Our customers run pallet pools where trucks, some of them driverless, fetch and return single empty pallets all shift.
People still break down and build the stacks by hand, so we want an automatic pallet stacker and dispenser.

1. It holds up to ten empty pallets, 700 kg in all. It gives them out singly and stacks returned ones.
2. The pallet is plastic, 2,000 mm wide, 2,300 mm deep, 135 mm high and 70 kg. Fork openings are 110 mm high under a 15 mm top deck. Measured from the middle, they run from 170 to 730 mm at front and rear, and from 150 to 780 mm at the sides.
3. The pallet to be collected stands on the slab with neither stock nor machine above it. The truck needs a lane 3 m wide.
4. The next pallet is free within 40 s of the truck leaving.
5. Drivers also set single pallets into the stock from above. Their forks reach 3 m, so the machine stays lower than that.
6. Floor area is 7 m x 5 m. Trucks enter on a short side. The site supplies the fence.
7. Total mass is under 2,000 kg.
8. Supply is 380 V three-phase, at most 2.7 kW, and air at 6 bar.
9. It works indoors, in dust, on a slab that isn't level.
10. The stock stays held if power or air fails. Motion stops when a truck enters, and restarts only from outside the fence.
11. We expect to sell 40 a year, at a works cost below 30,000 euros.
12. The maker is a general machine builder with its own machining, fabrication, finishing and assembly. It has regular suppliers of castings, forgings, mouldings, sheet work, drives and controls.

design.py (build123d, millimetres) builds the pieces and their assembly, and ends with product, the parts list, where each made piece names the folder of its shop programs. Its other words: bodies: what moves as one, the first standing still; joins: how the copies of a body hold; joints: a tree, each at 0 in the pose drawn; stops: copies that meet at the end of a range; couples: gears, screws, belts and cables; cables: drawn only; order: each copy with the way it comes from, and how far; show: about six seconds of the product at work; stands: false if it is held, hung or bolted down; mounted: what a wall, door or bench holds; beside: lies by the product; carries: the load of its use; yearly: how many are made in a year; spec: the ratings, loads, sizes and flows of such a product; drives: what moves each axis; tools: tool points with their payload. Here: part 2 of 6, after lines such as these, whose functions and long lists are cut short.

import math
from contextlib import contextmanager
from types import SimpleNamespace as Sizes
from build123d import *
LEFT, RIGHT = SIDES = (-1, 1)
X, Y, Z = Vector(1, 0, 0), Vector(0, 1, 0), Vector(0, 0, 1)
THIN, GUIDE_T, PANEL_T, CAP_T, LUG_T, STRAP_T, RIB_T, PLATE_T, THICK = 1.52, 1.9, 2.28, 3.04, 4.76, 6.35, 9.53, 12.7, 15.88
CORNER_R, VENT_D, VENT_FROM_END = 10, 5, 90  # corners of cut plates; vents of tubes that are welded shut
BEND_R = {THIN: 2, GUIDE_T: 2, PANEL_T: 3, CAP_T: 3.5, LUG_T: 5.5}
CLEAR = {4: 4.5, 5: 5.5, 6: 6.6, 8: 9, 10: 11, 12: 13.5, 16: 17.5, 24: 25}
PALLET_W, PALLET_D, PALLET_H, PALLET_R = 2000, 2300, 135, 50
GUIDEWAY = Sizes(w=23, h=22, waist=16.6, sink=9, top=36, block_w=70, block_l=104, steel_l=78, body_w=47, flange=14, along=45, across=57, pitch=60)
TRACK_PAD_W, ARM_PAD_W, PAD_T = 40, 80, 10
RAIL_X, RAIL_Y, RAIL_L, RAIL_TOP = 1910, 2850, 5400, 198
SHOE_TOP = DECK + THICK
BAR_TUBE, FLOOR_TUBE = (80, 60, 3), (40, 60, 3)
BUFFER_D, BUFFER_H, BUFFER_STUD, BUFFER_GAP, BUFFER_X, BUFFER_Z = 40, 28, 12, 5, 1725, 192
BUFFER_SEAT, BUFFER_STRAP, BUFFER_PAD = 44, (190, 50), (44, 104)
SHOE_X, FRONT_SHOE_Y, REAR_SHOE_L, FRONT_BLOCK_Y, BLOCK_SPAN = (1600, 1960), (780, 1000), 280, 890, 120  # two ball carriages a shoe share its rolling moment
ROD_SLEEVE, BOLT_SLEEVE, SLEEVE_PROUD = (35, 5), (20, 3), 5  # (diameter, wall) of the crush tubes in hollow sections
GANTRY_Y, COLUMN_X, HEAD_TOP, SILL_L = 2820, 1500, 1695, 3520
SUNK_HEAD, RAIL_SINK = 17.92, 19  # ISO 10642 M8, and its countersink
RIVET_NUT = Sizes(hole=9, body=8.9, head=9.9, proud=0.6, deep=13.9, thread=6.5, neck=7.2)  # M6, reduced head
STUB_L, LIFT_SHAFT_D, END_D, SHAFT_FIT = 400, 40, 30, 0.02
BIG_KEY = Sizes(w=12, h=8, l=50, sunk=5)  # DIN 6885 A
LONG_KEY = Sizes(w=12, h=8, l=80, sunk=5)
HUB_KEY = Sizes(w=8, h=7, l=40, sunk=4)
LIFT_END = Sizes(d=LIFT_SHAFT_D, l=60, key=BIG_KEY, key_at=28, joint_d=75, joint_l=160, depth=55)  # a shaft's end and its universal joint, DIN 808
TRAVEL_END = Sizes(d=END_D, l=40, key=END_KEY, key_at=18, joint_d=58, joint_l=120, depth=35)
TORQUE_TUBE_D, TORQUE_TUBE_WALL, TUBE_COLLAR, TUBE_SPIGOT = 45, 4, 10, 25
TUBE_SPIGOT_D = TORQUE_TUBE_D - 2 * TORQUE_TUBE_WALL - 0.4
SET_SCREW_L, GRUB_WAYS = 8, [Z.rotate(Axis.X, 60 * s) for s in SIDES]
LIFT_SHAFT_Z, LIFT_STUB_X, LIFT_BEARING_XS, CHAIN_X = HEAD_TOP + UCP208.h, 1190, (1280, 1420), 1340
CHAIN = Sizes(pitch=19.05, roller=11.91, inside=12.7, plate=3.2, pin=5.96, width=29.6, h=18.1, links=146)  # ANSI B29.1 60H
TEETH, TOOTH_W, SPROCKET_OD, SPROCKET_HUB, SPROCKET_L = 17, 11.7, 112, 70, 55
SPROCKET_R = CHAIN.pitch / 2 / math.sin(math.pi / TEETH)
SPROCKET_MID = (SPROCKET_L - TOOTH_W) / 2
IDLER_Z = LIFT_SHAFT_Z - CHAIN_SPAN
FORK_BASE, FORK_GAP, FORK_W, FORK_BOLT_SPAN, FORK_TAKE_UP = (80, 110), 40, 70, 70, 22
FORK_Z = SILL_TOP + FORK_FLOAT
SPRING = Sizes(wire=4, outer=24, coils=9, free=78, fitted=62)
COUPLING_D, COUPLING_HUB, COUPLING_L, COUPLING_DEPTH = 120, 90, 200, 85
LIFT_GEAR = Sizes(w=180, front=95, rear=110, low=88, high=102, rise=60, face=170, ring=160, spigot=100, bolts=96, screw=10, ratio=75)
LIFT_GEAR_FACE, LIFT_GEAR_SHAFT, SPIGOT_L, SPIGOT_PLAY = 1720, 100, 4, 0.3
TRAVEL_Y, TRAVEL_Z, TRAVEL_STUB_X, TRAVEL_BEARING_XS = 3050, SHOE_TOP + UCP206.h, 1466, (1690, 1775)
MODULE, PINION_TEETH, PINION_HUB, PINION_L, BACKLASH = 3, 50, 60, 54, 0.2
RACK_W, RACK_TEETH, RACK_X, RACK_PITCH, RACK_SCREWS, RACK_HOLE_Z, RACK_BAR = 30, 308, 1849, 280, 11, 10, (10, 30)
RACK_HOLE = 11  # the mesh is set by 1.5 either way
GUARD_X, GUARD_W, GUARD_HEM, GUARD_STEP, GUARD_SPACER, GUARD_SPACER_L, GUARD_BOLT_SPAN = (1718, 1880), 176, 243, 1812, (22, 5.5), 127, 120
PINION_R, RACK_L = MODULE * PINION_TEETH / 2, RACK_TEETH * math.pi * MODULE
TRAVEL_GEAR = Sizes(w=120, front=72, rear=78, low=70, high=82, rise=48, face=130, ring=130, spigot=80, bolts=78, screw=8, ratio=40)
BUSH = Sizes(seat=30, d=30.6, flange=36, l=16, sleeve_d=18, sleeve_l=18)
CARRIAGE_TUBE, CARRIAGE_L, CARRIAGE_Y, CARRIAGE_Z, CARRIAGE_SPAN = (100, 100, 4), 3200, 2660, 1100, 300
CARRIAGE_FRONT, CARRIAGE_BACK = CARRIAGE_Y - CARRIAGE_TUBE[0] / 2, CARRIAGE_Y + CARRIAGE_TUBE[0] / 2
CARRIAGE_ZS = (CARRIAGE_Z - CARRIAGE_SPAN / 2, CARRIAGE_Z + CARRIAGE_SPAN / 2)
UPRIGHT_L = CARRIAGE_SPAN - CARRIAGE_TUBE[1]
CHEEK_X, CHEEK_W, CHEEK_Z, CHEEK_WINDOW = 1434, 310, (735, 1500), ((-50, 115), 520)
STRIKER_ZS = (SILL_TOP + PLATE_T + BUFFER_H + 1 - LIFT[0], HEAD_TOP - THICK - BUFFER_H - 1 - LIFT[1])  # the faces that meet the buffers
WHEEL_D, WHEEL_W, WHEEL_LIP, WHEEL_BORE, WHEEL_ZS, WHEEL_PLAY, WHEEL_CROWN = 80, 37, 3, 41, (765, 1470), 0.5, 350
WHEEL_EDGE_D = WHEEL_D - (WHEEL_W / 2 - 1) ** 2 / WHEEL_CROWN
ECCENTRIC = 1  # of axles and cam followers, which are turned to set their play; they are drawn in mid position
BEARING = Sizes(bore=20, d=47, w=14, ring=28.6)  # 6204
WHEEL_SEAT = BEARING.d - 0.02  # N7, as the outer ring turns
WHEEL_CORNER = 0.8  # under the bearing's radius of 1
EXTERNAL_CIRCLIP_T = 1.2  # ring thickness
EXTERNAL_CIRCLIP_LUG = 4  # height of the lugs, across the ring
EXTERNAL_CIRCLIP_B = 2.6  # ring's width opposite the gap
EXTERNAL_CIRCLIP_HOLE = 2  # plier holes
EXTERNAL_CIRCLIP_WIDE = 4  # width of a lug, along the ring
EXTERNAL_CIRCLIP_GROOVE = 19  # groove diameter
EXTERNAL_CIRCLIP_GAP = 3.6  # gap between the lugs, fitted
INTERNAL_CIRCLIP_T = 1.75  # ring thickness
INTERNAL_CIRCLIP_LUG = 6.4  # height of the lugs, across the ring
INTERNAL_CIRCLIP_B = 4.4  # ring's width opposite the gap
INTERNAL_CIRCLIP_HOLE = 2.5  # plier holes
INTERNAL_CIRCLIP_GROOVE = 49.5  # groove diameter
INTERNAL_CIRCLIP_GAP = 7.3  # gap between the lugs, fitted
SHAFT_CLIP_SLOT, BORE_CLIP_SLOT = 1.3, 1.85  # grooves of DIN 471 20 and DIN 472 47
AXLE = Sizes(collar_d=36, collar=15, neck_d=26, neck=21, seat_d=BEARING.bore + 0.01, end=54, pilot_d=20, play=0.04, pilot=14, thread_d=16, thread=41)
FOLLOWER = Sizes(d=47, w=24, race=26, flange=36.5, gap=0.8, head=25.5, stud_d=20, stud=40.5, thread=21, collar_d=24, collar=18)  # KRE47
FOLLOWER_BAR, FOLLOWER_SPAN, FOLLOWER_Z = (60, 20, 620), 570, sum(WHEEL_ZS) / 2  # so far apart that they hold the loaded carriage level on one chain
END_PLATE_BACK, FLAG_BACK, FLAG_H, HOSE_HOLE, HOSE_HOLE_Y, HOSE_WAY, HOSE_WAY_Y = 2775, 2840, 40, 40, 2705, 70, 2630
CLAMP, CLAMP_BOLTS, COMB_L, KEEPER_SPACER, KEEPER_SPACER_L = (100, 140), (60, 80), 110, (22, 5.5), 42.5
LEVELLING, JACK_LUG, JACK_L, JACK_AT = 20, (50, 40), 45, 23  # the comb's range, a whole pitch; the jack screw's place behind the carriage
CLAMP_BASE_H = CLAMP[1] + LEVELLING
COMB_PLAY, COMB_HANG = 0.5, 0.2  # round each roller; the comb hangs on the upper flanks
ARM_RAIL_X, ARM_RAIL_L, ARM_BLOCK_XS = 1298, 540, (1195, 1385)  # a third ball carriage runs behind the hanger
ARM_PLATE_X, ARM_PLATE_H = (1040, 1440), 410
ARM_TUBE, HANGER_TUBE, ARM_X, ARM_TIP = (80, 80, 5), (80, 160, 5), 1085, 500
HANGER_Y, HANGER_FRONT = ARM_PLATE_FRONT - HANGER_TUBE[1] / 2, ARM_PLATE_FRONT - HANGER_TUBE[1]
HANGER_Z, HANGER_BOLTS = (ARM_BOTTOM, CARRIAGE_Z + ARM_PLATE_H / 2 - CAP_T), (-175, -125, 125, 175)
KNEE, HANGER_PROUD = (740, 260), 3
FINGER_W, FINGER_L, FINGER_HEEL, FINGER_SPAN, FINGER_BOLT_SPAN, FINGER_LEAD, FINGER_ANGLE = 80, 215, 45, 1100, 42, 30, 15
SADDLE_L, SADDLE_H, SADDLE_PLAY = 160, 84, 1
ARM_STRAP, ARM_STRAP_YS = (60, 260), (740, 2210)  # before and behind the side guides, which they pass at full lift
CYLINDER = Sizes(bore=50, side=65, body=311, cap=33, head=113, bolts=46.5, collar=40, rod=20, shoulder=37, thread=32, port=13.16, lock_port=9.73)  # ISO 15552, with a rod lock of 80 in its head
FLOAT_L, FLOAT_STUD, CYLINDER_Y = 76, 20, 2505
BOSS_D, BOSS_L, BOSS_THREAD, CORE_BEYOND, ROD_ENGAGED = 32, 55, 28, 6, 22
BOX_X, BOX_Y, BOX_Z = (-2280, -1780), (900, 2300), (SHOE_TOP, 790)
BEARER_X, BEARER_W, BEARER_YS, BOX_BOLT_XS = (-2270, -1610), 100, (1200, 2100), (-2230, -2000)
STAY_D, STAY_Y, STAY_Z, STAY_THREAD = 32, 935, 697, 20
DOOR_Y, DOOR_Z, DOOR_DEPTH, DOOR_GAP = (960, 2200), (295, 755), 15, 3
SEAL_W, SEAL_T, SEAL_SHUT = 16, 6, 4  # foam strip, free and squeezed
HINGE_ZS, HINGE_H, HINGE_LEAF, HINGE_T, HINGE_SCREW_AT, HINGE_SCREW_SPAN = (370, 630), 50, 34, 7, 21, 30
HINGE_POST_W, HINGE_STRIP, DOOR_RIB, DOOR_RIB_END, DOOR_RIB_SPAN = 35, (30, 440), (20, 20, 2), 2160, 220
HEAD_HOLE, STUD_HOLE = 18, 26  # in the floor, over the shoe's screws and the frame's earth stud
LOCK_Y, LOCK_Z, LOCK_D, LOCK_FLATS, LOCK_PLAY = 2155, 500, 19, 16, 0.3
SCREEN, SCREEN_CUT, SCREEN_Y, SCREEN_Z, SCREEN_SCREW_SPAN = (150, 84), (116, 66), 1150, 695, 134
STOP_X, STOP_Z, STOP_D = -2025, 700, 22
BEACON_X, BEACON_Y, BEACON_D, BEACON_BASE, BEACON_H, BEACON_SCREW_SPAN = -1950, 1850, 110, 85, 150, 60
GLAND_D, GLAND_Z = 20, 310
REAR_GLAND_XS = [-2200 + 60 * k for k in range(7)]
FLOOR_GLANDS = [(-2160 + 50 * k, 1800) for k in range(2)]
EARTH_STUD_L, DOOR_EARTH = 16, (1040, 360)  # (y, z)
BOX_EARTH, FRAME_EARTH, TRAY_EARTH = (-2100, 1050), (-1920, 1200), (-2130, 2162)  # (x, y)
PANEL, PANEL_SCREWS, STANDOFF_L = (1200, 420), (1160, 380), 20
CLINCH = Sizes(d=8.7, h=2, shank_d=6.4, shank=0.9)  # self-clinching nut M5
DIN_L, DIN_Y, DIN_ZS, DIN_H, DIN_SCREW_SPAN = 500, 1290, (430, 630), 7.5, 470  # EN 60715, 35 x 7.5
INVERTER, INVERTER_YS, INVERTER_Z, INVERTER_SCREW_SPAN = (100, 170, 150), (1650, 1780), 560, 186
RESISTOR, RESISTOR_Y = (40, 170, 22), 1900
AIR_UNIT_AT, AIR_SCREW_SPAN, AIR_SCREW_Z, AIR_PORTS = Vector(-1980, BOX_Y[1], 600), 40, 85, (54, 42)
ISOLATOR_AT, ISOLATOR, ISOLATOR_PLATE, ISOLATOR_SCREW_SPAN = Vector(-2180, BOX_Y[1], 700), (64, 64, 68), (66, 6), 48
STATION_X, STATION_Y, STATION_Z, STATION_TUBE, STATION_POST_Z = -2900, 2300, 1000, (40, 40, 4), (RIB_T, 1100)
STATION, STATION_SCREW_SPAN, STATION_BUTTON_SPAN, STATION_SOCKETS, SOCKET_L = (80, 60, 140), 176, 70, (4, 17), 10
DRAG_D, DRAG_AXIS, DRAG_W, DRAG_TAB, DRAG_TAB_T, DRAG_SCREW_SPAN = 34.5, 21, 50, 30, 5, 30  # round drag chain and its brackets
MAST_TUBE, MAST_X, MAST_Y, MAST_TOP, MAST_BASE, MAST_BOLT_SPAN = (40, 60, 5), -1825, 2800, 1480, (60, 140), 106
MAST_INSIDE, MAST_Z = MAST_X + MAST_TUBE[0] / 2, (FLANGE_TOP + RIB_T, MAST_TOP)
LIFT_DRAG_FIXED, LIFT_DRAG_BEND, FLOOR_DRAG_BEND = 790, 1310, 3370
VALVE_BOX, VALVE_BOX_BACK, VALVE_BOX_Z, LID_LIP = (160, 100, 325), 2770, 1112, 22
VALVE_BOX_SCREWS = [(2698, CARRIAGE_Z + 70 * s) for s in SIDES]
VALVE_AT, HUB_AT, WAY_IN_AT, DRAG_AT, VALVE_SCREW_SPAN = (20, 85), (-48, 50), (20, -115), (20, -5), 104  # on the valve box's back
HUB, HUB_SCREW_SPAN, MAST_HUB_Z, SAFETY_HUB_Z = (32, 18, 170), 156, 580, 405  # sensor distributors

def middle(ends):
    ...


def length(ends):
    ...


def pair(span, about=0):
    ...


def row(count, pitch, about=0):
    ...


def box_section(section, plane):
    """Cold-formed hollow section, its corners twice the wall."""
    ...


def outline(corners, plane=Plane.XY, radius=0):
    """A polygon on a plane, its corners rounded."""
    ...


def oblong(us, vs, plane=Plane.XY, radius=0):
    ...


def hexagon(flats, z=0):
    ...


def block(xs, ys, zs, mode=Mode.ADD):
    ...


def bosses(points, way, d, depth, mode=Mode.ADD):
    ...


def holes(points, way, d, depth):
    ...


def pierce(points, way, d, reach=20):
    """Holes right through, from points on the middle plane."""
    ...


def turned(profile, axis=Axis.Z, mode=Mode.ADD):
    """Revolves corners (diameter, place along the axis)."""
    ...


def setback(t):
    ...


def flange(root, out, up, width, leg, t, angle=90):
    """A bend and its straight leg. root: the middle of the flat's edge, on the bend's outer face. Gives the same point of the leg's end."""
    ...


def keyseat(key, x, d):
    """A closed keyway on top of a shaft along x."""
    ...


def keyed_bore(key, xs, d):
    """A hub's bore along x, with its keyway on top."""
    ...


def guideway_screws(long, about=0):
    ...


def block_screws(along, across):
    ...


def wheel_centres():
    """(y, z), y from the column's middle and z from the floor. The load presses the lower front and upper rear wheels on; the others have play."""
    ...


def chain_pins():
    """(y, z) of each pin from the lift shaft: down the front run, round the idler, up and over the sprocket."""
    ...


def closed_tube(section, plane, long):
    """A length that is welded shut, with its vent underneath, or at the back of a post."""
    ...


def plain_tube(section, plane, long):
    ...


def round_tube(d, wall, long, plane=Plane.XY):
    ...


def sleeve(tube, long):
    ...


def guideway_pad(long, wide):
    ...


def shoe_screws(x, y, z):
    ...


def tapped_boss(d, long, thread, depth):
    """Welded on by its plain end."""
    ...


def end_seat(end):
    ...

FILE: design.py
def tube_end(keyed):
    """A tube's two ends are welded in a jig that holds their keyways in line."""
    end, spigot, back = keyed.d - SHAFT_FIT, TUBE_SPIGOT_D, keyed.l + TUBE_COLLAR
    with BuildPart() as plug:
        turned([(0, 0), (end - 2, 0), (end, 1), (end, keyed.l), (TORQUE_TUBE_D, keyed.l), (TORQUE_TUBE_D, back), (spigot, back),
                (spigot, back + TUBE_SPIGOT - 1), (spigot - 2, back + TUBE_SPIGOT), (0, back + TUBE_SPIGOT)], Axis.X)
        keyseat(*end_seat(keyed))
    return plug.part


def make_tube_end():
    return tube_end(TRAVEL_END)


def make_lift_tube_end():
    return tube_end(LIFT_END)


def tube_tip(stub_x, end):
    """Where a torque tube's keyed end stops, inside the universal joint."""
    return stub_x - end.joint_l + 2 * end.depth


def torque_tube(stub_x, end):
    with BuildPart() as tube:
        round_tube(TORQUE_TUBE_D, TORQUE_TUBE_WALL, 2 * (tube_tip(stub_x, end) - end.l - TUBE_COLLAR), Plane.YZ)
        holes([(0, 0, 0)], -Z, VENT_D, TORQUE_TUBE_D)
    return tube.part


def make_lift_torque_tube():
    return torque_tube(LIFT_STUB_X, LIFT_END)


def make_travel_torque_tube():
    return torque_tube(TRAVEL_STUB_X, TRAVEL_END)


def make_pinion_guard():
    """A hood over pinion and outer bearing. Its front and rear walls end just over the shoe, and beyond it reach down to the rack."""
    inner, edge = GUARD_X[0] - RACK_X, GUARD_X[1] - setback(PANEL_T) - RACK_X
    flat, leg = GUARD_W - 2 * setback(PANEL_T), SHOE_TOP + GUARD_SPACER_L - BEND_R[PANEL_T] - GUARD_HEM
    with BuildPart() as guard:
        block((inner, edge), pair(flat), (0, PANEL_T))
        for s in SIDES:
            flange(((inner + edge) / 2, s * flat / 2, PANEL_T), Y * s, -Z, edge - inner, leg, PANEL_T)
        flange((edge, 0, PANEL_T), X, -Z, flat, leg, PANEL_T)
        block((inner, GUARD_STEP - RACK_X), pair(GUARD_W), (-2 * leg, 0.5 - GUARD_SPACER_L), Mode.SUBTRACT)
        pierce([(middle(TRAVEL_BEARING_XS) - RACK_X, y, 0) for y in pair(GUARD_BOLT_SPAN)], Z, CLEAR[10])
    return guard.part


def make_guard_spacer():
    return sleeve(GUARD_SPACER, GUARD_SPACER_L)


def make_fork_base():
    """Its edge holds a switch on. It drops out of range when the chain is slack or broken, and rises out of it when the carriage jams on its way down."""
    with BuildPart() as base:
        extrude(oblong(pair(FORK_BASE[0]), pair(FORK_BASE[1]), radius=8), PLATE_T)
        pierce([(0, y, 0) for y in pair(FORK_BOLT_SPAN)], Z, 12)
    return base.part


def make_fork_cheek():
    """In the slot the idler is set lower as the chain wears, which takes up more than a pitch."""
    axle = IDLER_Z - FORK_Z - PLATE_T
    with BuildPart() as cheek:
        block(pair(RIB_T), pair(FORK_W), (0, axle + FORK_W / 2))
        fillet(cheek.edges().filter_by(Axis.X).group_by(Axis.Z)[-1], 20)
        with BuildSketch(Plane.YZ):
            with Locations((0, axle)):
                SlotCenterToCenter(FORK_TAKE_UP, CLEAR[16], rotation=90)
        extrude(amount=RIB_T, both=True, mode=Mode.SUBTRACT)
    return cheek.part


def make_idler_spring():
    # The coils are drawn as the tube that they fill
    with BuildPart() as spring:
        bosses([(0, 0, 0)], Z, SPRING.outer, SPRING.fitted)
        holes([(0, 0, 0)], Z, SPRING.outer - 2 * SPRING.wire, SPRING.fitted)
    return spring.part


# ---------------------------------------------------------------- carriage

def make_carriage_beam():
    return plain_tube(CARRIAGE_TUBE, Plane.YZ, CARRIAGE_L)


def make_upright():
    return plain_tube(BAR_TUBE, Plane.XY, UPRIGHT_L)


def make_arm_pad():
    return guideway_pad(ARM_RAIL_L, ARM_PAD_W)


def make_cheek():
    """A striker is let into each end."""
    with BuildPart() as cheek:
        extrude(oblong(pair(CHEEK_W), pair(length(CHEEK_Z)), Plane.YZ, 20), THICK / 2, both=True)
        extrude(oblong(CHEEK_WINDOW[0], pair(CHEEK_WINDOW[1]), Plane.YZ, 40), THICK, both=True, mode=Mode.SUBTRACT)
        for z in CARRIAGE_ZS:
            block(pair(THICK), (-CHEEK_W / 2, CARRIAGE_BACK - GANTRY_Y), pair(CARRIAGE_TUBE[1] + 1, z - middle(CHEEK_Z)), Mode.SUBTRACT)
        for z, e in zip(STRIKER_ZS, SIDES):
            block(pair(THICK), pair(BUFFER_PAD[1] + 16), (z - e * PLATE_T - middle(CHEEK_Z), e * length(CHEEK_Z) / 2), Mode.SUBTRACT)
        pierce([(0, y, z + ECCENTRIC - middle(CHEEK_Z)) for y, z in wheel_centres()], X, AXLE.pilot_d)
    return cheek.part


def make_striker():
    """Covers the faces of two buffers."""
    with BuildPart() as striker:
        extrude(oblong(pair(BUFFER_PAD[0]), pair(BUFFER_PAD[1]), radius=8), -PLATE_T)
    return striker.part


def make_follower_bar():
    with BuildPart() as bar:
        Box(*FOLLOWER_BAR)
        pierce([(0, 0, z) for z in pair(FOLLOWER_SPAN)], Y, FOLLOWER.collar_d)  # H7 for the eccentric collar of a KRE47
    return bar.part


def make_end_plate():
    """Closes both beams; its tab is the flag for the level switches."""
    half, back, flag = (CARRIAGE_SPAN + CARRIAGE_TUBE[1]) / 2, END_PLATE_BACK - CARRIAGE_Y, FLAG_BACK - CARRIAGE_Y
    upper = [(CARRIAGE_FRONT - CARRIAGE_Y, half), (back, half), (back, FLAG_H / 2), (flag, FLAG_H / 2)]
    with BuildPart() as plate:
        extrude(outline(upper + [(y, -z) for y, z in upper[::-1]], Plane.YZ, 5), LUG_T / 2, both=True)
        pierce([(0, HOSE_HOLE_Y - CARRIAGE_Y, 0)], X, HOSE_HOLE)
        pierce([(0, y - CARRIAGE_Y, z - CARRIAGE_Z) for y, z in VALVE_BOX_SCREWS], X, CLEAR[5])
    return plate.part


def make_cylinder_bracket():
    front, back, nose = CARRIAGE_FRONT - CYLINDER_Y, CARRIAGE_BACK - CYLINDER_Y - 10, CYLINDER.side / 2 + 7
    upper = [(-nose, nose), (front, UPRIGHT_L / 2), (back, UPRIGHT_L / 2)]
    with BuildPart() as bracket:
        extrude(outline(upper + [(y, -z) for y, z in upper[::-1]], Plane.YZ, 5), RIB_T / 2, both=True)
        pierce([(0, 0, 0)], X, CYLINDER.collar + 0.5)  # ISO 15552 front face
        pierce([(0, y, z) for y in pair(CYLINDER.bolts) for z in pair(CYLINDER.bolts)], X, CLEAR[8])
        pierce([(0, HOSE_WAY_Y - CYLINDER_Y, 0)], X, HOSE_WAY)
    return bracket.part


def make_rod_boss():
    return tapped_boss(BOSS_D, BOSS_L, 16, BOSS_THREAD)


def clamp_plate(high, t, hole):
    with BuildPart() as plate:
        extrude(oblong(pair(CLAMP[0]), pair(high), Plane.XZ, 8), -t)
        pierce([(x, 0, z) for x in pair(CLAMP_BOLTS[0]) for z in pair(CLAMP_BOLTS[1])], Y, hole)
    return plate.part


def make_clamp_base():
    return clamp_plate(CLAMP_BASE_H, THICK, 10)


def make_jack_lug():
    """Its screw bears on the comb's slide against the chain's pull, and levels that side of the carriage."""
    with BuildPart() as lug:
        extrude(oblong(pair(JACK_LUG[0]), (0, JACK_LUG[1]), radius=3), THICK)
        pierce([(0, JACK_AT, 0)], Z, 12)
    return lug.part


def make_comb_slide():
    with BuildPart() as slide:
        with BuildSketch(Plane.XZ):
            RectangleRounded(*CLAMP, 8)
            with GridLocations(*CLAMP_BOLTS, 2, 2):
                SlotCenterToCenter(LEVELLING, CLEAR[10], rotation=90, mode=Mode.SUBTRACT)
        extrude(amount=-RIB_T)
    return slide.part


def make_chain_keeper():
    return clamp_plate(CLAMP[1] - LEVELLING, RIB_T, CLEAR[10])


def make_keeper_spacer():
    return sleeve(KEEPER_SPACER, KEEPER_SPACER_L)


def make_chain_comb():
    """A straight length of sprocket: its teeth stand between the rollers of the chain's front run, on y = 0."""
    root = CARRIAGE_BACK + THICK + RIB_T - GANTRY_Y + SPROCKET_R
    heights = [z + LIFT_SHAFT_Z - CARRIAGE_Z for y, z in chain_pins() if y < 0]
    rollers = [z for z in heights if abs(z) < COMB_L / 2]
    with BuildPart() as comb:
        block(pair(RIB_T), (root, 4), (min(rollers) - CHAIN.roller - 0.5, max(rollers) + CHAIN.roller + 0.5))
        with BuildSketch(Plane.YZ):
            with Locations(*[(5, z - COMB_HANG) for z in rollers]):
                SlotCenterToCenter(10, CHAIN.roller + COMB_PLAY)
        extrude(amount=RIB_T, both=True, mode=Mode.SUBTRACT)
    return comb.part


def make_guide_wheel():
    """The tread is crowned, so that it bears between its two bearings when the load twists the cheek."""
    seat = WHEEL_LIP + 2 * BEARING.w
    rim, edge, bore, lip = WHEEL_D / 2, WHEEL_EDGE_D / 2, WHEEL_SEAT / 2, WHEEL_BORE / 2
    with BuildPart() as wheel:
        with BuildSketch(Plane.XZ) as section:
            with BuildLine():
                ThreePointArc((edge, 1), (rim, WHEEL_W / 2), (edge, WHEEL_W - 1))
                Polyline((edge, WHEEL_W - 1), (edge - 1, WHEEL_W), (bore + 0.5, WHEEL_W), (bore, WHEEL_W - 0.5), (bore, WHEEL_LIP), (lip, WHEEL_LIP), (lip, 0), (edge - 1, 0), (edge, 1))
            make_face()
            fillet(section.vertices().sort_by_distance((bore, WHEEL_LIP, 0))[0], WHEEL_CORNER)
        revolve(axis=Axis.Z)
        holes([(0, 0, seat)], Z, INTERNAL_CIRCLIP_GROOVE, BORE_CLIP_SLOT)
    return wheel.part


def make_wheel_axle():
    pilot, seat, groove = AXLE.pilot_d - AXLE.play, AXLE.seat_d, AXLE.neck + 2 * BEARING.w
    with BuildPart() as axle:
        turned([(0, 0), (AXLE.collar_d, 0), (AXLE.collar_d, AXLE.collar), (AXLE.neck_d, AXLE.collar), (AXLE.neck_d, AXLE.neck), (seat, AXLE.neck),
                (seat, groove), (EXTERNAL_CIRCLIP_GROOVE, groove), (EXTERNAL_CIRCLIP_GROOVE, groove + SHAFT_CLIP_SLOT), (seat, groove + SHAFT_CLIP_SLOT),
                (seat, AXLE.end - 1), (seat - 2, AXLE.end), (0, AXLE.end)])
        turned([(0, -AXLE.thread), (AXLE.thread_d - 3, -AXLE.thread), (AXLE.thread_d, 1.5 - AXLE.thread), (AXLE.thread_d, -AXLE.pilot),
                (pilot - 1, -AXLE.pilot), (pilot, 0.5 - AXLE.pilot), (pilot, 0), (0, 0)], Axis((ECCENTRIC, 0, 0), Z))
        pierce([(0, 0, AXLE.collar / 2)], X, 6)  # for the tommy bar that sets it
    return axle.part


# ---------------------------------------------------------------- arms

def make_arm_plate():
    with BuildPart() as plate:
        extrude(oblong([x - ARM_X for x in ARM_PLATE_X], pair(ARM_PLATE_H), Plane.XZ, 8), THICK / 2, both=True)
        pierce([(x, 0, z) for at in ARM_BLOCK_XS for level in pair(CARRIAGE_SPAN) for x, z in block_screws(at - ARM_X, level)], Y, CLEAR[8])
        with Locations(*[aim((x, -THICK / 2, z), -Y) for level in pair(CARRIAGE_SPAN) for x, z in block_screws(0, level)]):
            CounterSinkHole(CLEAR[8] / 2, RAIL_SINK / 2, counter_sink_angle=90)  # ISO 10642 heads, under the hanger
        pierce([(0, 0, z) for z in HANGER_BOLTS], Y, 12)
    return plate.part


def make_hanger():
    heights = [CARRIAGE_Z + z - middle(HANGER_Z) for z in HANGER_BOLTS]
    with BuildPart() as hanger:
        extrude(box_section(HANGER_TUBE, Plane.XY), length(HANGER_Z) / 2, both=True)
        pierce([(0, 0, z) for z in heights], Y, BOLT_SLEEVE[0], HANGER_TUBE[1])
    return hanger.part


def make_hanger_sleeve():
    return sleeve(BOLT_SLEEVE, HANGER_TUBE[1] + HANGER_PROUD)


def make_arm():
    with BuildPart() as arm:
        closed_tube(ARM_TUBE, Plane.XZ, HANGER_FRONT - ARM_TIP)
        fingers = pair(FINGER_SPAN, PALLET_D / 2 - middle((ARM_TIP, HANGER_FRONT)))
        pierce([(0, y, 0) for finger in fingers for y in pair(FINGER_BOLT_SPAN, finger)], Z, BOLT_SLEEVE[0], ARM_TUBE[1])
    return arm.part


def make_bolt_sleeve():
    return sleeve(BOLT_SLEEVE, ARM_TUBE[1])


def make_knee_plate():
    with BuildPart() as knee:
        extrude(outline([(0, 0), (0, KNEE[1]), (30 - HANGER_TUBE[1], KNEE[1]), (-KNEE[0], ARM_TUBE[1] - 30), (-KNEE[0], 0)], Plane.YZ, 8), LUG_T / 2, both=True)
    return knee.part


def make_arm_strap():
    """Keeps the lowest pallets on the fingers in line, where a fixed guide would stand in the arms' way."""
    with BuildPart() as strap:
        extrude(oblong(pair(ARM_STRAP[0]), pair(ARM_STRAP[1]), Plane.YZ, CORNER_R), RIB_T / 2, both=True)
    return strap.part


def make_finger_saddle():
    flat = ARM_TUBE[0] + SADDLE_PLAY - 2 * BEND_R[LUG_T]
    with BuildPart() as saddle:
        block(pair(flat), pair(SADDLE_L), (0, LUG_T))
        for s in SIDES:
            flange((s * flat / 2, 0, 0), X * s, Z, SADDLE_L, SADDLE_H - setback(LUG_T), LUG_T)
        pierce([(0, y, 0) for y in pair(FINGER_BOLT_SPAN)], Z, CLEAR[12])
    return saddle.part


def make_finger():
    tip, drop = FINGER_HEEL - FINGER_L, FINGER_LEAD * math.tan(math.radians(FINGER_ANGLE))
    with BuildPart() as finger:
        extrude(oblong((tip, FINGER_HEEL), pair(FINGER_W), radius=12), -THICK)
        extrude(outline([(tip, 0), (tip + FINGER_LEAD, 0), (tip, -drop)], Plane.XZ), FINGER_W, both=True, mode=Mode.SUBTRACT)  # lead-in
        pierce([(0, y, 0) for y in pair(FINGER_BOLT_SPAN)], Z, 12)
    return finger.part


# ---------------------------------------------------------------- control box, about the middle of its floor

BOX_AT = Vector(middle(BOX_X), middle(BOX_Y), BOX_Z[0])
BOX_W, BOX_L, BOX_H = length(BOX_X), length(BOX_Y), length(BOX_Z)
HINGE_Y = DOOR_Y[0] - DOOR_GAP / 2
DOORWAY = (length(DOOR_Y) + 2 * DOOR_GAP, length(DOOR_Z) + 2 * DOOR_GAP)
SEAL_INSIDE = [size - 2 * BEND_R[THIN] - 2 * SEAL_W for size in DOORWAY]
STOP_BACK = DOOR_DEPTH + SEAL_SHUT + THIN
DOOR_RIB_Y = (HINGE_Y + HINGE_SCREW_AT + HINGE_STRIP[0] / 2, DOOR_RIB_END)
PANEL_POINTS = [(y, z) for y in pair(PANEL_SCREWS[0], middle(DOOR_Y)) for z in pair(PANEL_SCREWS[1], middle(DOOR_Z))]
DIN_POINTS = [(y, z) for z in DIN_ZS for y in pair(DIN_SCREW_SPAN, DIN_Y)]
UNIT_POINTS = [(y, z) for y in (*INVERTER_YS, RESISTOR_Y) for z in pair(INVERTER_SCREW_SPAN, INVERTER_Z)]
AIR_POINTS = [AIR_UNIT_AT + Vector(x, 0, AIR_SCREW_Z) for x in pair(AIR_SCREW_SPAN)]
ISOLATOR_SCREWS = [Vector(x, 0, z) for x in pair(ISOLATOR_SCREW_SPAN) for z in pair(ISOLATOR_SCREW_SPAN)]


def in_box(points):
    return [Vector(point) - BOX_AT for point in points]


def hinge_screws(way):
    return [(BOX_X[0] + THIN + RIB_T, HINGE_Y + way * HINGE_SCREW_AT, z) for hinge in HINGE_ZS for z in pair(HINGE_SCREW_SPAN, hinge)]


def make_box_hood():
    """The box is sealed; its walls shed the 200 W of its devices with a rise of 15 K."""
    flat = BOX_L - 2 * setback(THIN)
    with BuildPart() as hood:
        block(pair(BOX_W - 2 * THIN), pair(flat), (BOX_H - THIN, BOX_H))
        for s in SIDES:
            flange((0, s * flat / 2, BOX_H), Y * s, -Z, BOX_W - 2 * THIN, BOX_H - setback(THIN), THIN)
        pierce(in_box([(STOP_X, BOX_Y[0], STOP_Z)]), Y, STOP_D + 0.3)  # IEC 60947-5-1 button hole
        pierce(in_box([(x, BOX_Y[1], GLAND_Z) for x in REAR_GLAND_XS]), Y, GLAND_D + 0.5)
        pierce(in_box(AIR_POINTS), Y, CLINCH.shank_d)
        pierce(in_box([ISOLATOR_AT]), Y, 12)
        pierce(in_box([ISOLATOR_AT + point for point in ISOLATOR_SCREWS]), Y, CLEAR[5])
        pierce(in_box([(BEACON_X, BEACON_Y, BOX_Z[1])]), Z, 16)
        pierce(in_box([(BEACON_X, y, BOX_Z[1]) for y in pair(BEACON_SCREW_SPAN, BEACON_Y)]), Z, CLEAR[5])
    return hood.part


def make_box_floor():
    with BuildPart() as floor:
        block(pair(BOX_W - 2 * THIN), pair(BOX_L - 2 * THIN), (0, PANEL_T))
        pierce(in_box([(x, y, BOX_Z[0]) for x in BOX_BOLT_XS for y in BEARER_YS]), Z, CLEAR[10])
        pierce(in_box([(x, y, BOX_Z[0]) for x, y in FLOOR_GLANDS]), Z, GLAND_D + 0.5)
        pierce(in_box([point for point in shoe_screws(-RAIL_X, FRONT_BLOCK_Y, SHOE_TOP) if point[1] > BOX_Y[0]]), Z, HEAD_HOLE)
        pierce(in_box([(*FRAME_EARTH, BOX_Z[0])]), Z, STUD_HOLE)
    return floor.part


def make_box_back():
    with BuildPart() as back:
        block((BOX_W / 2 - THIN, BOX_W / 2), pair(BOX_L), (0, BOX_H))
        fillet(back.edges().filter_by(Axis.X).group_by(Axis.Z)[-1], setback(THIN))
        pierce(in_box([(BOX_X[1], y, z) for y, z in PANEL_POINTS]), X, CLEAR[6])
        pierce(in_box([(BOX_X[1], STAY_Y, STAY_Z)]), X, CLEAR[10])
    return back.part


def make_box_face():
    with BuildPart() as face:
        block((-BOX_W / 2, THIN - BOX_W / 2), pair(BOX_L), (0, BOX_H))
        fillet(face.edges().filter_by(Axis.X).group_by(Axis.Z)[-1], setback(THIN))
        ys, zs = pair(DOORWAY[0], middle(DOOR_Y) - BOX_AT.Y), pair(DOORWAY[1], middle(DOOR_Z) - BOX_AT.Z)
        extrude(oblong(ys, zs, Plane.YZ, DOOR_GAP), -BOX_W, mode=Mode.SUBTRACT)
        pierce(in_box(hinge_screws(-1)), X, CLEAR[5])
    return face.part


def hinge_backing(wide, zs):
    with BuildPart() as strip:
        block((0, RIB_T), pair(wide), [z - BOX_Z[0] for z in zs])
        pierce([(0, 0, z - BOX_Z[0]) for _, _, z in hinge_screws(0)], X, CLEAR[5])
    return strip.part


def make_hinge_post():
    return hinge_backing(HINGE_POST_W, (BOX_Z[0] + PANEL_T, BOX_Z[1] - THIN))


def make_hinge_strip():
    return hinge_backing(HINGE_STRIP[0], pair(HINGE_STRIP[1], middle(DOOR_Z)))


def make_door_rib():
    with BuildPart() as rib:
        extrude(box_section(DOOR_RIB, Plane.XZ), length(DOOR_RIB_Y) / 2, both=True)
    return rib.part


def make_door_stop():
    """A frame welded all round behind the doorway. The door's rim shuts into the seal on it, and the lock's cam reaches behind it."""
    wide, high = [size - 2 * BEND_R[THIN] for size in DOORWAY]
    with BuildPart() as stop:
        block((STOP_BACK - THIN, STOP_BACK), pair(wide), pair(high))
        for s in SIDES:
            flange((STOP_BACK, s * wide / 2, 0), Y * s, -X, high, STOP_BACK - THIN - setback(THIN), THIN)
            flange((STOP_BACK, 0, s * high / 2), Z * s, -X, wide, STOP_BACK - THIN - setback(THIN), THIN)
        block((0, STOP_BACK), *map(pair, SEAL_INSIDE), Mode.SUBTRACT)
    return stop.part


def make_door_seal():
    with BuildPart() as seal:
        with BuildSketch(Plane.YZ.offset(STOP_BACK - THIN)):
            Rectangle(*[size + 2 * SEAL_W for size in SEAL_INSIDE])
            Rectangle(*SEAL_INSIDE, mode=Mode.SUBTRACT)
        extrude(amount=-SEAL_T)
    return seal.part


def make_door():
    centre, = in_box([(BOX_X[0], middle(DOOR_Y), middle(DOOR_Z))])
    wide, high = length(DOOR_Y) - 2 * setback(THIN), length(DOOR_Z) - 2 * setback(THIN)
    with BuildPart() as door:
        block((centre.X, centre.X + THIN), pair(wide, centre.Y), pair(high, centre.Z))
        for s in SIDES:
            flange(centre + Y * (s * wide / 2), Y * s, X, high, DOOR_DEPTH - setback(THIN), THIN)
            flange(centre + Z * (s * high / 2), Z * s, X, wide, DOOR_DEPTH - setback(THIN), THIN)
        with BuildSketch(Plane.YZ):
            with Locations((LOCK_Y - BOX_AT.Y, LOCK_Z - BOX_AT.Z)):
                Circle(LOCK_D / 2 + 0.15)
                Rectangle(2 * LOCK_D, LOCK_FLATS + 0.3, mode=Mode.INTERSECT)
            with Locations((SCREEN_Y - BOX_AT.Y, SCREEN_Z - BOX_AT.Z)):
                Rectangle(*SCREEN_CUT)
        extrude(amount=-BOX_W, mode=Mode.SUBTRACT)
        pierce(in_box(hinge_screws(1) + [(BOX_X[0], y, SCREEN_Z) for y in pair(SCREEN_SCREW_SPAN, SCREEN_Y)]), X, CLEAR[5])
    return door.part


def make_panel():
    def on_panel(points):
        return [(0, y - middle(DOOR_Y), z - middle(DOOR_Z)) for y, z in points]

    with BuildPart() as panel:
        extrude(oblong(pair(PANEL[0]), pair(PANEL[1]), Plane.YZ, 6), PANEL_T)
        pierce(on_panel(PANEL_POINTS), X, CLEAR[6])
        pierce(on_panel(DIN_POINTS + UNIT_POINTS), X, CLINCH.shank_d)
    return panel.part


# ---------------------------------------------------------------- cable mast, station post and valve box

def make_mast():
    with BuildPart() as mast:
        extrude(box_section(MAST_TUBE, Plane.XY), length(MAST_Z) / 2, both=True)
        holes([(MAST_TUBE[0] / 2, y, LIFT_DRAG_FIXED - DRAG_TAB / 2 - middle(MAST_Z)) for y in pair(DRAG_SCREW_SPAN)], -X, 5, MAST_TUBE[2])
        holes([(0, -MAST_TUBE[1] / 2, z) for hub in (MAST_HUB_Z, SAFETY_HUB_Z) for z in pair(HUB_SCREW_SPAN, hub - middle(MAST_Z))], Y, 5, MAST_TUBE[2])
    return mast.part


def make_mast_base():
    with BuildPart() as base:
        extrude(oblong(pair(MAST_BASE[0]), pair(MAST_BASE[1]), radius=8), RIB_T)
        pierce([(0, y, 0) for y in pair(MAST_BOLT_SPAN)], Z, CLEAR[10])
    return base.part


def make_station_post():
    with BuildPart() as post:
        extrude(box_section(STATION_TUBE, Plane.XY), length(STATION_POST_Z) / 2, both=True)
        holes([(-STATION_TUBE[0] / 2, 0, z) for z in pair(STATION_SCREW_SPAN, STATION_Z - middle(STATION_POST_Z))], X, 5, STATION_TUBE[2])
    return post.part


def make_valve_box():
    """A tray that opens to -y."""
    wide, high, leg = VALVE_BOX[0] - 2 * setback(PANEL_T), VALVE_BOX[2] - 2 * setback(PANEL_T), VALVE_BOX[1] - setback(PANEL_T)
    with BuildPart() as tray:
        block(pair(wide), (-PANEL_T, 0), pair(high))
        for s in SIDES:
            flange((s * wide / 2, 0, 0), X * s, -Y, high, leg, PANEL_T)
            flange((0, 0, s * high / 2), Z * s, -Y, wide, leg, PANEL_T)
        pierce([(VALVE_BOX[0] / 2, HOSE_HOLE_Y - VALVE_BOX_BACK, CARRIAGE_Z - VALVE_BOX_Z)], X, HOSE_HOLE)
        pierce([(VALVE_BOX[0] / 2, y - VALVE_BOX_BACK, z - VALVE_BOX_Z) for y, z in VALVE_BOX_SCREWS], X, CLINCH.shank_d)
        pierce([(WAY_IN_AT[0], 0, WAY_IN_AT[1])], Y, HOSE_HOLE)
        pierce([(at[0], 0, z) for at, span in ((VALVE_AT, VALVE_SCREW_SPAN), (HUB_AT, HUB_SCREW_SPAN)) for z in pair(span, at[1])], Y, CLINCH.shank_d)
        pierce([(x, 0, DRAG_AT[1] - DRAG_TAB / 2) for x in pair(DRAG_SCREW_SPAN, DRAG_AT[0])], Y, CLINCH.shank_d)
        pierce([(0, LID_LIP / 2 - VALVE_BOX[1], z) for z in pair(VALVE_BOX[2])], Z, CLINCH.shank_d)
    return tray.part

def make_valve_lid():
    high = VALVE_BOX[2] - 2 * BEND_R[THIN]
    with BuildPart() as lid:
        block(pair(VALVE_BOX[0] - 1), (-setback(THIN), -BEND_R[THIN]), pair(high))
        for s in SIDES:
            flange((0, -setback(THIN), s * high / 2), Z * s, Y, VALVE_BOX[0] - 1, LID_LIP, THIN)
        pierce([(0, LID_LIP / 2, z) for z in pair(VALVE_BOX[2])], Z, CLEAR[5])
    return lid.part


# ---------------------------------------------------------------- bought: fasteners

HEXAGON = {6: (10, 4, 5.2), 8: (13, 5.3, 6.8), 10: (16, 6.4, 8.4), 12: (18, 7.5, 10.8), 14: (21, 8.8, 12.8), 16: (24, 10, 14.8), 20: (30, 12.5, 18), 24: (36, 15, 21.5)}  # flats, head, nut
SOCKET = {4: (7, 3), 6: (10, 5), 8: (13, 6)}  # head, key
BUTTON = {5: (9.5, 2.75, 3), 6: (10.5, 3.3, 4)}  # head, height, key


def make_hex_bolt(d, long):
    with BuildPart() as bolt:
        extrude(hexagon(HEXAGON[d][0]), HEXAGON[d][1])
        bosses([(0, 0, 0)], -Z, d, long)
    return bolt.part


def make_cap_screw(d, long):
    head, key = SOCKET[d]
    with BuildPart() as screw:
        turned([(0, -long), (d, -long), (d, 0), (head, 0), (head, d), (0, d)])
        extrude(hexagon(key, d), -d / 2, mode=Mode.SUBTRACT)
    return screw.part


def make_button_screw(d, long):
    head, high, key = BUTTON[d]
    with BuildPart() as screw:
        turned([(0, -long), (d, -long), (d, 0), (head, 0), (head, 0.8), (key + 2, high), (0, high)])
        extrude(hexagon(key, high), -2, mode=Mode.SUBTRACT)
    return screw.part


def make_sunk_screw(long):
    with BuildPart() as screw:
        turned([(0, -long), (8, -long), (8, (8 - SUNK_HEAD) / 2), (SUNK_HEAD, 0), (0, 0)])
        extrude(hexagon(5), -3.5, mode=Mode.SUBTRACT)
    return screw.part


def make_set_screw(d):
    with BuildPart() as screw:
        turned([(0, -SET_SCREW_L), (d - 2, -SET_SCREW_L), (d, 1 - SET_SCREW_L), (d, 0), (0, 0)])
        extrude(hexagon(d / 2), -3.5, mode=Mode.SUBTRACT)
    return screw.part


def make_rod(d, long):
    with BuildPart() as rod:
        bosses([(0, 0, 0)], -Z, d, long)
    return rod.part


def make_nut(d, flats=None, high=None):
    with BuildPart() as nut:
        extrude(hexagon(flats or HEXAGON[d][0]), high or HEXAGON[d][2])
        pierce([(0, 0, 0)], Z, d, 4 * d)
    return nut.part


def make_locking_nut():
    flats, _, high = HEXAGON[16]
    with BuildPart() as nut:
        extrude(hexagon(flats), high)
        turned([(0, high), (22.6, high), (22.6, 18), (19.2, 19.6), (0, 19.6)])
        pierce([(0, 0, 0)], Z, 16)
    return nut.part


def make_ring(bore, d, high):
    with BuildPart() as ring:
        turned([(bore, 0), (d, 0), (d, high), (bore, high)])
    return ring.part


def make_external_circlip_ring():
    inner = EXTERNAL_CIRCLIP_GROOVE / 2  # it sits on the groove's floor
    across = EXTERNAL_CIRCLIP_GAP / 2 + EXTERNAL_CIRCLIP_WIDE / 2  # from the middle to a plier hole
    with BuildPart() as ring:
        with BuildSketch() as flat:
            with Locations((0, 0.2 * EXTERNAL_CIRCLIP_B)):
                Circle(inner + 0.8 * EXTERNAL_CIRCLIP_B)  # off centre: the ring thins towards its lugs
            with Locations((-across, -0.6 * inner), (across, -0.6 * inner)):
                Rectangle(EXTERNAL_CIRCLIP_WIDE, inner + EXTERNAL_CIRCLIP_LUG, align=(Align.CENTER, Align.MAX))
            Circle(inner + EXTERNAL_CIRCLIP_LUG, mode=Mode.INTERSECT)
            Circle(inner, mode=Mode.SUBTRACT)
            Rectangle(EXTERNAL_CIRCLIP_GAP, inner + 2 * EXTERNAL_CIRCLIP_LUG, align=(Align.CENTER, Align.MAX), mode=Mode.SUBTRACT)
            fillet(flat.vertices(), 0.15 * EXTERNAL_CIRCLIP_B)
            down = math.sqrt((inner + EXTERNAL_CIRCLIP_LUG - EXTERNAL_CIRCLIP_HOLE) ** 2 - across**2)
            with Locations((-across, -down), (across, -down)):
                Circle(EXTERNAL_CIRCLIP_HOLE / 2, mode=Mode.SUBTRACT)  # for the pliers
        extrude(amount=EXTERNAL_CIRCLIP_T)
    return ring.part


def make_internal_circlip_ring():
    outer = INTERNAL_CIRCLIP_GROOVE / 2  # it presses on the groove's floor
    reach, across = outer - INTERNAL_CIRCLIP_LUG + INTERNAL_CIRCLIP_HOLE, INTERNAL_CIRCLIP_GAP / 2 + INTERNAL_CIRCLIP_HOLE  # a plier hole from the middle of the ring, and of the gap
    turn = math.asin(across / reach)
    with BuildPart() as ring:
        with BuildSketch() as flat:
            Circle(outer + INTERNAL_CIRCLIP_B)
            with Locations((0, -0.2 * INTERNAL_CIRCLIP_B)):
                Circle(outer - 0.8 * INTERNAL_CIRCLIP_B, mode=Mode.SUBTRACT)  # off centre: the ring thins towards its lugs
            with Locations(Location((0, 0, 0), (0, 0, math.degrees(turn)))):
                with Locations((-INTERNAL_CIRCLIP_GAP / 4, -outer)):
                    Rectangle(2 * INTERNAL_CIRCLIP_HOLE + INTERNAL_CIRCLIP_GAP / 2, 2 * INTERNAL_CIRCLIP_LUG)
            mirror(about=Plane.YZ)
            Circle(outer, mode=Mode.INTERSECT)
            Rectangle(INTERNAL_CIRCLIP_GAP, 2 * outer, align=(Align.CENTER, Align.MAX), mode=Mode.SUBTRACT)
            fillet(flat.vertices(), 0.2 * INTERNAL_CIRCLIP_B)
            with Locations(*[(side * across, -reach * math.cos(turn)) for side in (-1, 1)]):
                Circle(INTERNAL_CIRCLIP_HOLE / 2, mode=Mode.SUBTRACT)  # for the pliers
        extrude(amount=INTERNAL_CIRCLIP_T)
    return ring.part


def make_clinch_nut():
    with BuildPart() as nut:
        turned([(5, -CLINCH.shank), (CLINCH.shank_d, -CLINCH.shank), (CLINCH.shank_d, 0), (CLINCH.d, 0), (CLINCH.d, CLINCH.h), (5, CLINCH.h)])
    return nut.part


def make_rivet_nut():
    # Its neck folds to a collar behind the wall, but is drawn straight
    n = RIVET_NUT
    with BuildPart() as nut:
        turned([(6, -n.deep), (n.body, -n.deep), (n.body, 0), (n.head, 0), (n.head, n.proud), (n.neck, n.proud), (n.neck, n.thread - n.deep), (6, n.thread - n.deep)])
    return nut.part


def make_earth_stud():
    with BuildPart() as stud:
        turned([(0, 0), (14, 0), (14, 4), (6, 4), (6, EARTH_STUD_L), (0, EARTH_STUD_L)])
        extrude(hexagon(HEXAGON[6][0], 4), HEXAGON[6][2])
    return stud.part


def make_key(key):
    with BuildPart() as bar:
        with BuildSketch():
            SlotOverall(key.l, key.w)
        extrude(amount=key.h)
    return bar.part


def make_buffer():
    with BuildPart() as buffer:
        turned([(0, -BUFFER_STUD), (8, -BUFFER_STUD), (8, 0), (BUFFER_D, 0), (BUFFER_D, BUFFER_H - 3), (BUFFER_D - 6, BUFFER_H), (0, BUFFER_H)])
    return buffer.part


# ---------------------------------------------------------------- bought: guides, bearings and drive parts

def guideway_section(play=0):
    w, waist, h = GUIDEWAY.w / 2 + play, GUIDEWAY.waist / 2 + play, GUIDEWAY.h
    half = [(w, 0), (w, 0.45 * h), (waist, 0.58 * h), (waist, 0.68 * h), (w, 0.8 * h), (w, h + play)]
    return outline(half + [(-y, z) for y, z in half[::-1]], Plane.YZ)


def make_guideway(long):
    with BuildPart() as rail:
        extrude(guideway_section(), long / 2, both=True)
        with Locations(*[(x, 0, GUIDEWAY.h) for x in guideway_screws(long)]):
            CounterBoreHole(3.5, 5.5, GUIDEWAY.sink)
    return rail.part


def make_ball_carriage():
    g = GUIDEWAY
    with BuildPart() as carriage:
        block(pair(g.steel_l), pair(g.body_w), (5.5, g.top))
        block(pair(g.steel_l), pair(g.block_w), (g.top - g.flange, g.top))
        block(pair(g.block_l), pair(g.body_w - 1.5), (5.5, g.top - 1.5))  # end caps with wipers
        extrude(guideway_section(0.05), g.block_l, both=True, mode=Mode.SUBTRACT)
        holes([(x, y, g.top) for x, y in block_screws(0, 0)], -Z, 8, g.flange)
    return carriage.part


def make_pillow_block(unit):
    hub = unit.h - 1
    with BuildPart() as housing:
        extrude(oblong(pair(unit.w), pair(unit.l), Plane.XY.offset(-unit.h), 14), unit.foot)
        bosses([(-unit.body / 2, 0, 0)], X, 2 * hub, unit.body)
        extrude(outline([(-hub - 3, -hub), (hub + 3, -hub), (hub, 0), (-hub, 0)], Plane.YZ), unit.body / 2, both=True)
        bosses([(0, 0, 0)], Vector(0, 0.6, 0.8), 6, hub + 7)  # grease nipple
        pierce([(0, 0, 0)], X, unit.rim + 0.1, unit.w)
        for s in SIDES:
            holes([(s * unit.insert / 2, 0, 0)], X * s, unit.seat, unit.body / 2)
        with BuildSketch(Plane.XY.offset(-unit.h)):
            with Locations(*[(0, y) for y in pair(unit.bolts)]):
                SlotOverall(21, 17, rotation=90)
        extrude(amount=unit.foot, mode=Mode.SUBTRACT)
    return housing.part


def make_pillow_ring(unit):
    with BuildPart() as ring:
        turned([(unit.bore, -unit.short), (unit.rim, -unit.short), (unit.rim, unit.long), (unit.bore, unit.long)], Axis.X)
        for way in GRUB_WAYS:
            holes([(unit.grub, 0, 0)], way, unit.screw, unit.rim)
    return ring.part


def make_follower_stud():
    f = FOLLOWER
    near, far = f.gap - 0.1, f.gap + f.w + 0.1
    with BuildPart() as stud:
        turned([(0, -f.stud), (f.stud_d, -f.stud), (f.stud_d, 0), (f.flange, 0), (f.flange, near), (f.race, near), (f.race, far), (f.flange, far), (f.flange, f.head), (0, f.head)])
        bosses([(ECCENTRIC, 0, 0)], -Z, f.collar_d - 0.03, f.collar)
        extrude(hexagon(8, f.head), -6, mode=Mode.SUBTRACT)
        extrude(hexagon(8, -f.stud), 6, mode=Mode.SUBTRACT)
    return stud.part


def sprocket_rim(phase):
    """Teeth about x; a roller's seat lies phase degrees from +y toward +z."""
    seat = CHAIN.roller / 2 + 0.08
    with BuildSketch() as gap:
        with Locations((SPROCKET_R, 0)):
            Circle(seat)
        Polygon((SPROCKET_R - 0.4 * seat, -0.9 * seat), (SPROCKET_R + 2 * seat, -2 * seat), (SPROCKET_R + 2 * seat, 2 * seat), (SPROCKET_R - 0.4 * seat, 0.9 * seat), align=None)
    with BuildSketch(Plane.YZ) as rim:
        Circle(SPROCKET_OD / 2)
        with PolarLocations(0, TEETH, phase):
            add(gap.sketch, mode=Mode.SUBTRACT)
    return rim.sketch


def make_sprocket():
    """The keyways of the pair are cut in line with a tooth gap, so that both chains run level."""
    ends = (-TOOTH_W / 2, SPROCKET_L - TOOTH_W / 2)
    with BuildPart() as sprocket:
        extrude(sprocket_rim(90), TOOTH_W / 2, both=True)
        bosses([(min(ends), 0, 0)], X, SPROCKET_HUB, SPROCKET_L)
        keyed_bore(BIG_KEY, ends, LIFT_SHAFT_D)
        holes([(SPROCKET_MID, 0, 0)], -Y, 6, SPROCKET_HUB)
    return sprocket.part


def make_idler():
    with BuildPart() as idler:
        extrude(sprocket_rim(-90), TOOTH_W / 2, both=True)
        pierce([(0, 0, 0)], X, 26.1)
    return idler.part


def make_idler_ring():
    with BuildPart() as ring:
        turned([(16.2, -FORK_GAP / 2), (30, -FORK_GAP / 2), (30, -TOOTH_W / 2 - 0.1), (26, -TOOTH_W / 2 - 0.1), (26, TOOTH_W / 2 + 0.1), (30, TOOTH_W / 2 + 0.1),
                (30, FORK_GAP / 2), (16.2, FORK_GAP / 2)], Axis.X)
    return ring.part


def make_chain():
    """Inner links with their rollers and outer links with their pins, in turn."""
    ends = [(0, y, 0) for y in pair(CHAIN.pitch)]
    links = []
    for inside, d, across in ((CHAIN.inside, CHAIN.roller, CHAIN.inside), (CHAIN.inside + 2 * CHAIN.plate + 0.2, CHAIN.pin, CHAIN.width)):
        with BuildPart() as link:
            with BuildSketch(Plane.YZ.offset(inside / 2), Plane.YZ.offset(-inside / 2 - CHAIN.plate)):
                SlotCenterToCenter(CHAIN.pitch, CHAIN.h)
            extrude(amount=CHAIN.plate)
            bosses([Vector(end) - X * (across / 2) for end in ends], X, d, across)
            if d == CHAIN.roller:
                pierce(ends, X, CHAIN.pin + 0.08)
        links.append(link.part.solid())
    pins = chain_pins()
    places = [Location((0, (p[0] + q[0]) / 2, (p[1] + q[1]) / 2), (math.degrees(math.atan2(q[1] - p[1], q[0] - p[0])), 0, 0)) for p, q in zip(pins, pins[1:] + pins[:1])]
    return Part(Compound([links[k % 2].moved(place) for k, place in enumerate(places)]).wrapped)


def make_universal_joint(end):
    d, long = end.joint_d, end.joint_l
    with BuildPart() as joint:
        bosses([(-long / 2, 0, 0)], X, d, long)
        for y in pair(d):
            for z in pair(d):
                block(pair(40), pair(d - 24, y), pair(d - 24, z), Mode.SUBTRACT)  # between the four ears
        for s in SIDES:
            block((14, 20), pair(d), (s * 12, s * d), Mode.SUBTRACT)
            block((-20, -14), (s * 12, s * d), pair(d), Mode.SUBTRACT)
            keyed_bore(end.key, (s * long / 2, s * (long / 2 - end.depth)), end.d)
            holes([(s * (long - end.depth) / 2, 0, 0)], -Y, 6, d)
    return joint.part


def make_coupling():
    with BuildPart() as coupling:
        bosses([(-COUPLING_L / 2, 0, 0)], X, COUPLING_HUB, COUPLING_L)
        bosses([(-28, 0, 0)], X, COUPLING_D, 56)  # jaws and spider
        for s in SIDES:
            keyed_bore(LONG_KEY, (s * COUPLING_L / 2, s * (COUPLING_L / 2 - COUPLING_DEPTH)), LIFT_SHAFT_D)
            holes([(s * (COUPLING_L - COUPLING_DEPTH) / 2, 0, 0)], -Y, 6, COUPLING_D)
    return coupling.part


def make_torque_bush():
    half = [(BUSH.d, RIB_T / 2), (BUSH.flange, RIB_T / 2), (BUSH.flange, BUSH.l / 2), (BUSH.sleeve_d, BUSH.l / 2)]
    with BuildPart() as bush:
        turned(half + [(d, -z) for d, z in half[::-1]])
    return bush.part


def make_rack():
    pitch, slope = math.pi * MODULE, math.tan(math.radians(20))
    root, half = RACK_W - 2.25 * MODULE, pitch / 4
    tooth = [(-half - 1.25 * MODULE * slope, root), (-half + MODULE * slope, RACK_W), (half - MODULE * slope, RACK_W), (half + 1.25 * MODULE * slope, root)]
    teeth = [(at + y, z) for at in row(RACK_TEETH, pitch) for y, z in tooth]
    with BuildPart() as rack:
        extrude(outline([(-RACK_L / 2, 0), (-RACK_L / 2, root), *teeth, (RACK_L / 2, root), (RACK_L / 2, 0)], Plane.YZ), RACK_W / 2, both=True)
        pierce([(0, y, RACK_HOLE_Z) for y in row(RACK_SCREWS, RACK_PITCH)], X, RACK_HOLE)
    return rack.part


def make_pinion():
    """Involute teeth of 20 degrees; one points straight down."""
    base, root, tip = PINION_R * math.cos(math.radians(20)), PINION_R - 1.25 * MODULE, PINION_R + MODULE

    def involute(r):
        return math.tan(math.acos(base / r)) - math.acos(base / r)

    def flank(k, side, r):
        half = (math.pi * MODULE / 2 - BACKLASH) / 2 / PINION_R + involute(PINION_R) - involute(r)
        a = 2 * math.pi * k / PINION_TEETH - math.pi / 2 + side * half
        return (r * math.cos(a), r * math.sin(a))

    with BuildPart() as pinion:
        with BuildSketch(Plane.YZ):
            with BuildLine():
                for k in range(PINION_TEETH):
                    for side in SIDES:
                        ThreePointArc(*[flank(k, side, r) for r in (root, PINION_R, tip)])
                    Line(flank(k, -1, tip), flank(k, 1, tip))
                    Line(flank(k, 1, root), flank(k + 1, -1, root))
            make_face()
        extrude(amount=RACK_W / 2, both=True)
        bosses([(RACK_W / 2, 0, 0)], -X, PINION_HUB, PINION_L)
        keyed_bore(HUB_KEY, (RACK_W / 2 - PINION_L, RACK_W / 2), END_D)
        holes([(-PINION_L / 2, 0, 0)], -Y, 6, PINION_HUB)
    return pinion.part


def gear_wheel_d(gear):
    return 2 * (gear.rise - 15.5)


def make_gearbox(gear, motor):
    """Right-angle case: the output lies along x, the motor's B14 flange faces +y."""
    wall = gear.w / 2 - 14
    bolts = pair(motor.pcd / math.sqrt(2))
    with BuildPart() as case:
        extrude(oblong((6 - gear.front, gear.rear), (6 - gear.low, gear.high - 6), Plane.YZ, 16), wall, both=True)
        for y in (-gear.front, gear.rear - 32):
            for z in (-gear.low, gear.high - 32):
                for s in SIDES:
                    block((s * (wall - 24), s * (wall + 4)), (y, y + 32), (z, z + 32))  # corner feet
        for z in row(4, 16, -12):
            block(pair(2 * wall - 20), (-gear.front, 0), pair(5, z))  # cooling ribs
        extrude(oblong(pair(wall), pair(26, -12), Plane.XZ, 3), gear.front + 1)  # pad of the rating plate
        holes([(x, -gear.front, z) for x in pair(2 * wall - 20) for z in (16 - gear.low, gear.high - 16)], Y, CLEAR[gear.screw], 14)
        holes([(x, y, gear.high) for x in pair(2 * wall - 20) for y in (22 - gear.front, gear.rear - 16)], -Z, CLEAR[gear.screw], 8)
        bosses([(-gear.w / 2, 0, 0)], X, gear.ring, gear.w)
        bosses([(gear.w / 2, 0, 0)], X, gear.spigot, SPIGOT_L)
        bosses([(0, -gear.front, gear.rise)], Y, 62, 10)  # bearing cap
        bosses([(0, 0, gear.rise)], Y, motor.spigot - 20, gear.face)
        bosses([(0, gear.face, gear.rise)], -Y, motor.flange, 10)
        bosses([(0, 0, gear.high - 8)], Z, 16, 18)  # breather
        holes([(0, gear.face, gear.rise)], -Y, motor.spigot, 4)
        holes([(x, gear.face, gear.rise + z) for x in bolts for z in bolts], -Y, CLEAR[motor.screw], 10)
        holes([(0, gear.face, gear.rise)], -Y, 40.1, 70)
        holes([(0, gear.face, gear.rise)], -Y, 30.1, gear.face + 50.1)
        holes([(0, -50.1, gear.rise)], Y, 40.1, 12.2)  # the input's locating bearing
        pierce([(0, 0, 0)], X, 50.1, gear.w)
        pierce([(0, 0, 0)], X, gear_wheel_d(gear) + 4, 15.1)
        for s in SIDES:
            holes([(s * gear.w / 2, y, z) for y in pair(gear.bolts) for z in pair(gear.bolts)], X * -s, gear.screw, 2 * gear.screw)
            holes([(s * (gear.w / 2 - 4), 0, 0)], X * s, gear.spigot - 20, 4 + SPIGOT_L)  # lip seal's recess
        for k in range(4):
            holes([Vector(-gear.w / 2, 0, (gear.ring + gear.spigot) / 4 - 4).rotate(Axis.X, 90 * k)], X, 24, 10)  # cored between the bolt bosses
    return case.part


def make_gearbox_input(gear, motor):
    with BuildPart() as shaft:
        turned([(0, -50), (40, -50), (40, -38), (30, -38), (30, gear.face - 69.9), (40, gear.face - 69.9), (40, gear.face - 5), (0, gear.face - 5)], Axis.Y)
        holes([(0, gear.face, 0)], -Y, motor.shaft, motor.out + 2)
        block(pair(motor.key), (gear.face - motor.out, gear.face), (0, motor.shaft / 2 + 3.3), Mode.SUBTRACT)
    return shaft.part


LIFT_OUTPUT_KEY = (LONG_KEY, LIFT_GEAR.w / 2 + LIFT_GEAR_SHAFT - COUPLING_DEPTH / 2, LIFT_SHAFT_D)


def make_lift_output():
    half = LIFT_GEAR.w / 2
    with BuildPart() as shaft:
        bosses([(2 - half, 0, 0)], X, 50, LIFT_GEAR.w - 4)
        bosses([(-15, 0, 0)], X, gear_wheel_d(LIFT_GEAR), 30)
        bosses([(0, 0, 0)], X, LIFT_SHAFT_D, half + LIFT_GEAR_SHAFT)
        keyseat(*LIFT_OUTPUT_KEY)
    return shaft.part


def make_travel_output():
    with BuildPart() as sleeve:
        bosses([(2 - TRAVEL_GEAR.w / 2, 0, 0)], X, 50, TRAVEL_GEAR.w - 4)
        bosses([(-15, 0, 0)], X, gear_wheel_d(TRAVEL_GEAR), 30)
        keyed_bore(HUB_KEY, pair(TRAVEL_GEAR.w), END_D)
    return sleeve.part


def make_motor(motor):
    """The flange lies on y = 0 and the body runs to +y, terminal box on top."""
    bolts = pair(motor.pcd / math.sqrt(2))
    with BuildPart() as housing:
        with BuildSketch(Plane.XZ.offset(-motor.body)):
            Circle(0.44 * motor.d)
            with PolarLocations(0.45 * motor.d, 24):
                Rectangle(0.1 * motor.d, 4)  # fins
        extrude(amount=motor.body - 45)
        turned([(0, -3), (motor.spigot, -3), (motor.spigot, 0), (motor.flange, 0), (motor.flange, 28), (0.96 * motor.d, 34), (0.96 * motor.d, 45), (0, 45)], Axis.Y)
        extrude(oblong(pair(motor.box), (50, 50 + motor.box), radius=8), motor.top - 8)
        extrude(oblong(pair(motor.box + 4), (48, 52 + motor.box), Plane.XY.offset(motor.top), 10), -8)
        bosses([(0, 50 + motor.box, motor.top - 26)], Y, 24, 22)  # gland
        holes([(x, 0, z) for x in bolts for z in bolts], Y, motor.screw, 14)
        holes([(0, -3, 0)], Y, motor.shaft + 0.1, motor.body + 3)
        holes([(0, 50, 0)], Y, motor.d / 2, motor.body - 80)  # stator bore
    return housing.part


def make_rotor(motor):
    with BuildPart() as rotor:
        bosses([(0, -motor.out, 0)], Y, motor.shaft, motor.out + motor.body + motor.cowl - 20)
        block(pair(motor.key), (5 - motor.out, -6), (0, motor.shaft / 2 + 3))
        bosses([(0, 50.1, 0)], Y, motor.d / 2 - 1, motor.body - 80.2)  # cage
        bosses([(0, motor.body + 0.1, 0)], Y, motor.brake - 26, 9)  # brake disc
        for across in ((pair(0.8 * motor.d), pair(3)), (pair(3), pair(0.8 * motor.d))):
            block(across[0], (motor.body + 60, motor.body + 88), across[1])  # fan
        bosses([(0, motor.body, 0)], Y, 10, motor.cowl + 20)  # encoder's stub
    return rotor.part


def make_brake(motor):
    with BuildPart() as brake:
        turned([(motor.brake - 22, 0), (motor.brake, 0), (motor.brake, 48), (motor.shaft + 8, 48), (motor.shaft + 8, 9.2), (motor.brake - 22, 9.2)], Axis.Y)
    return brake.part
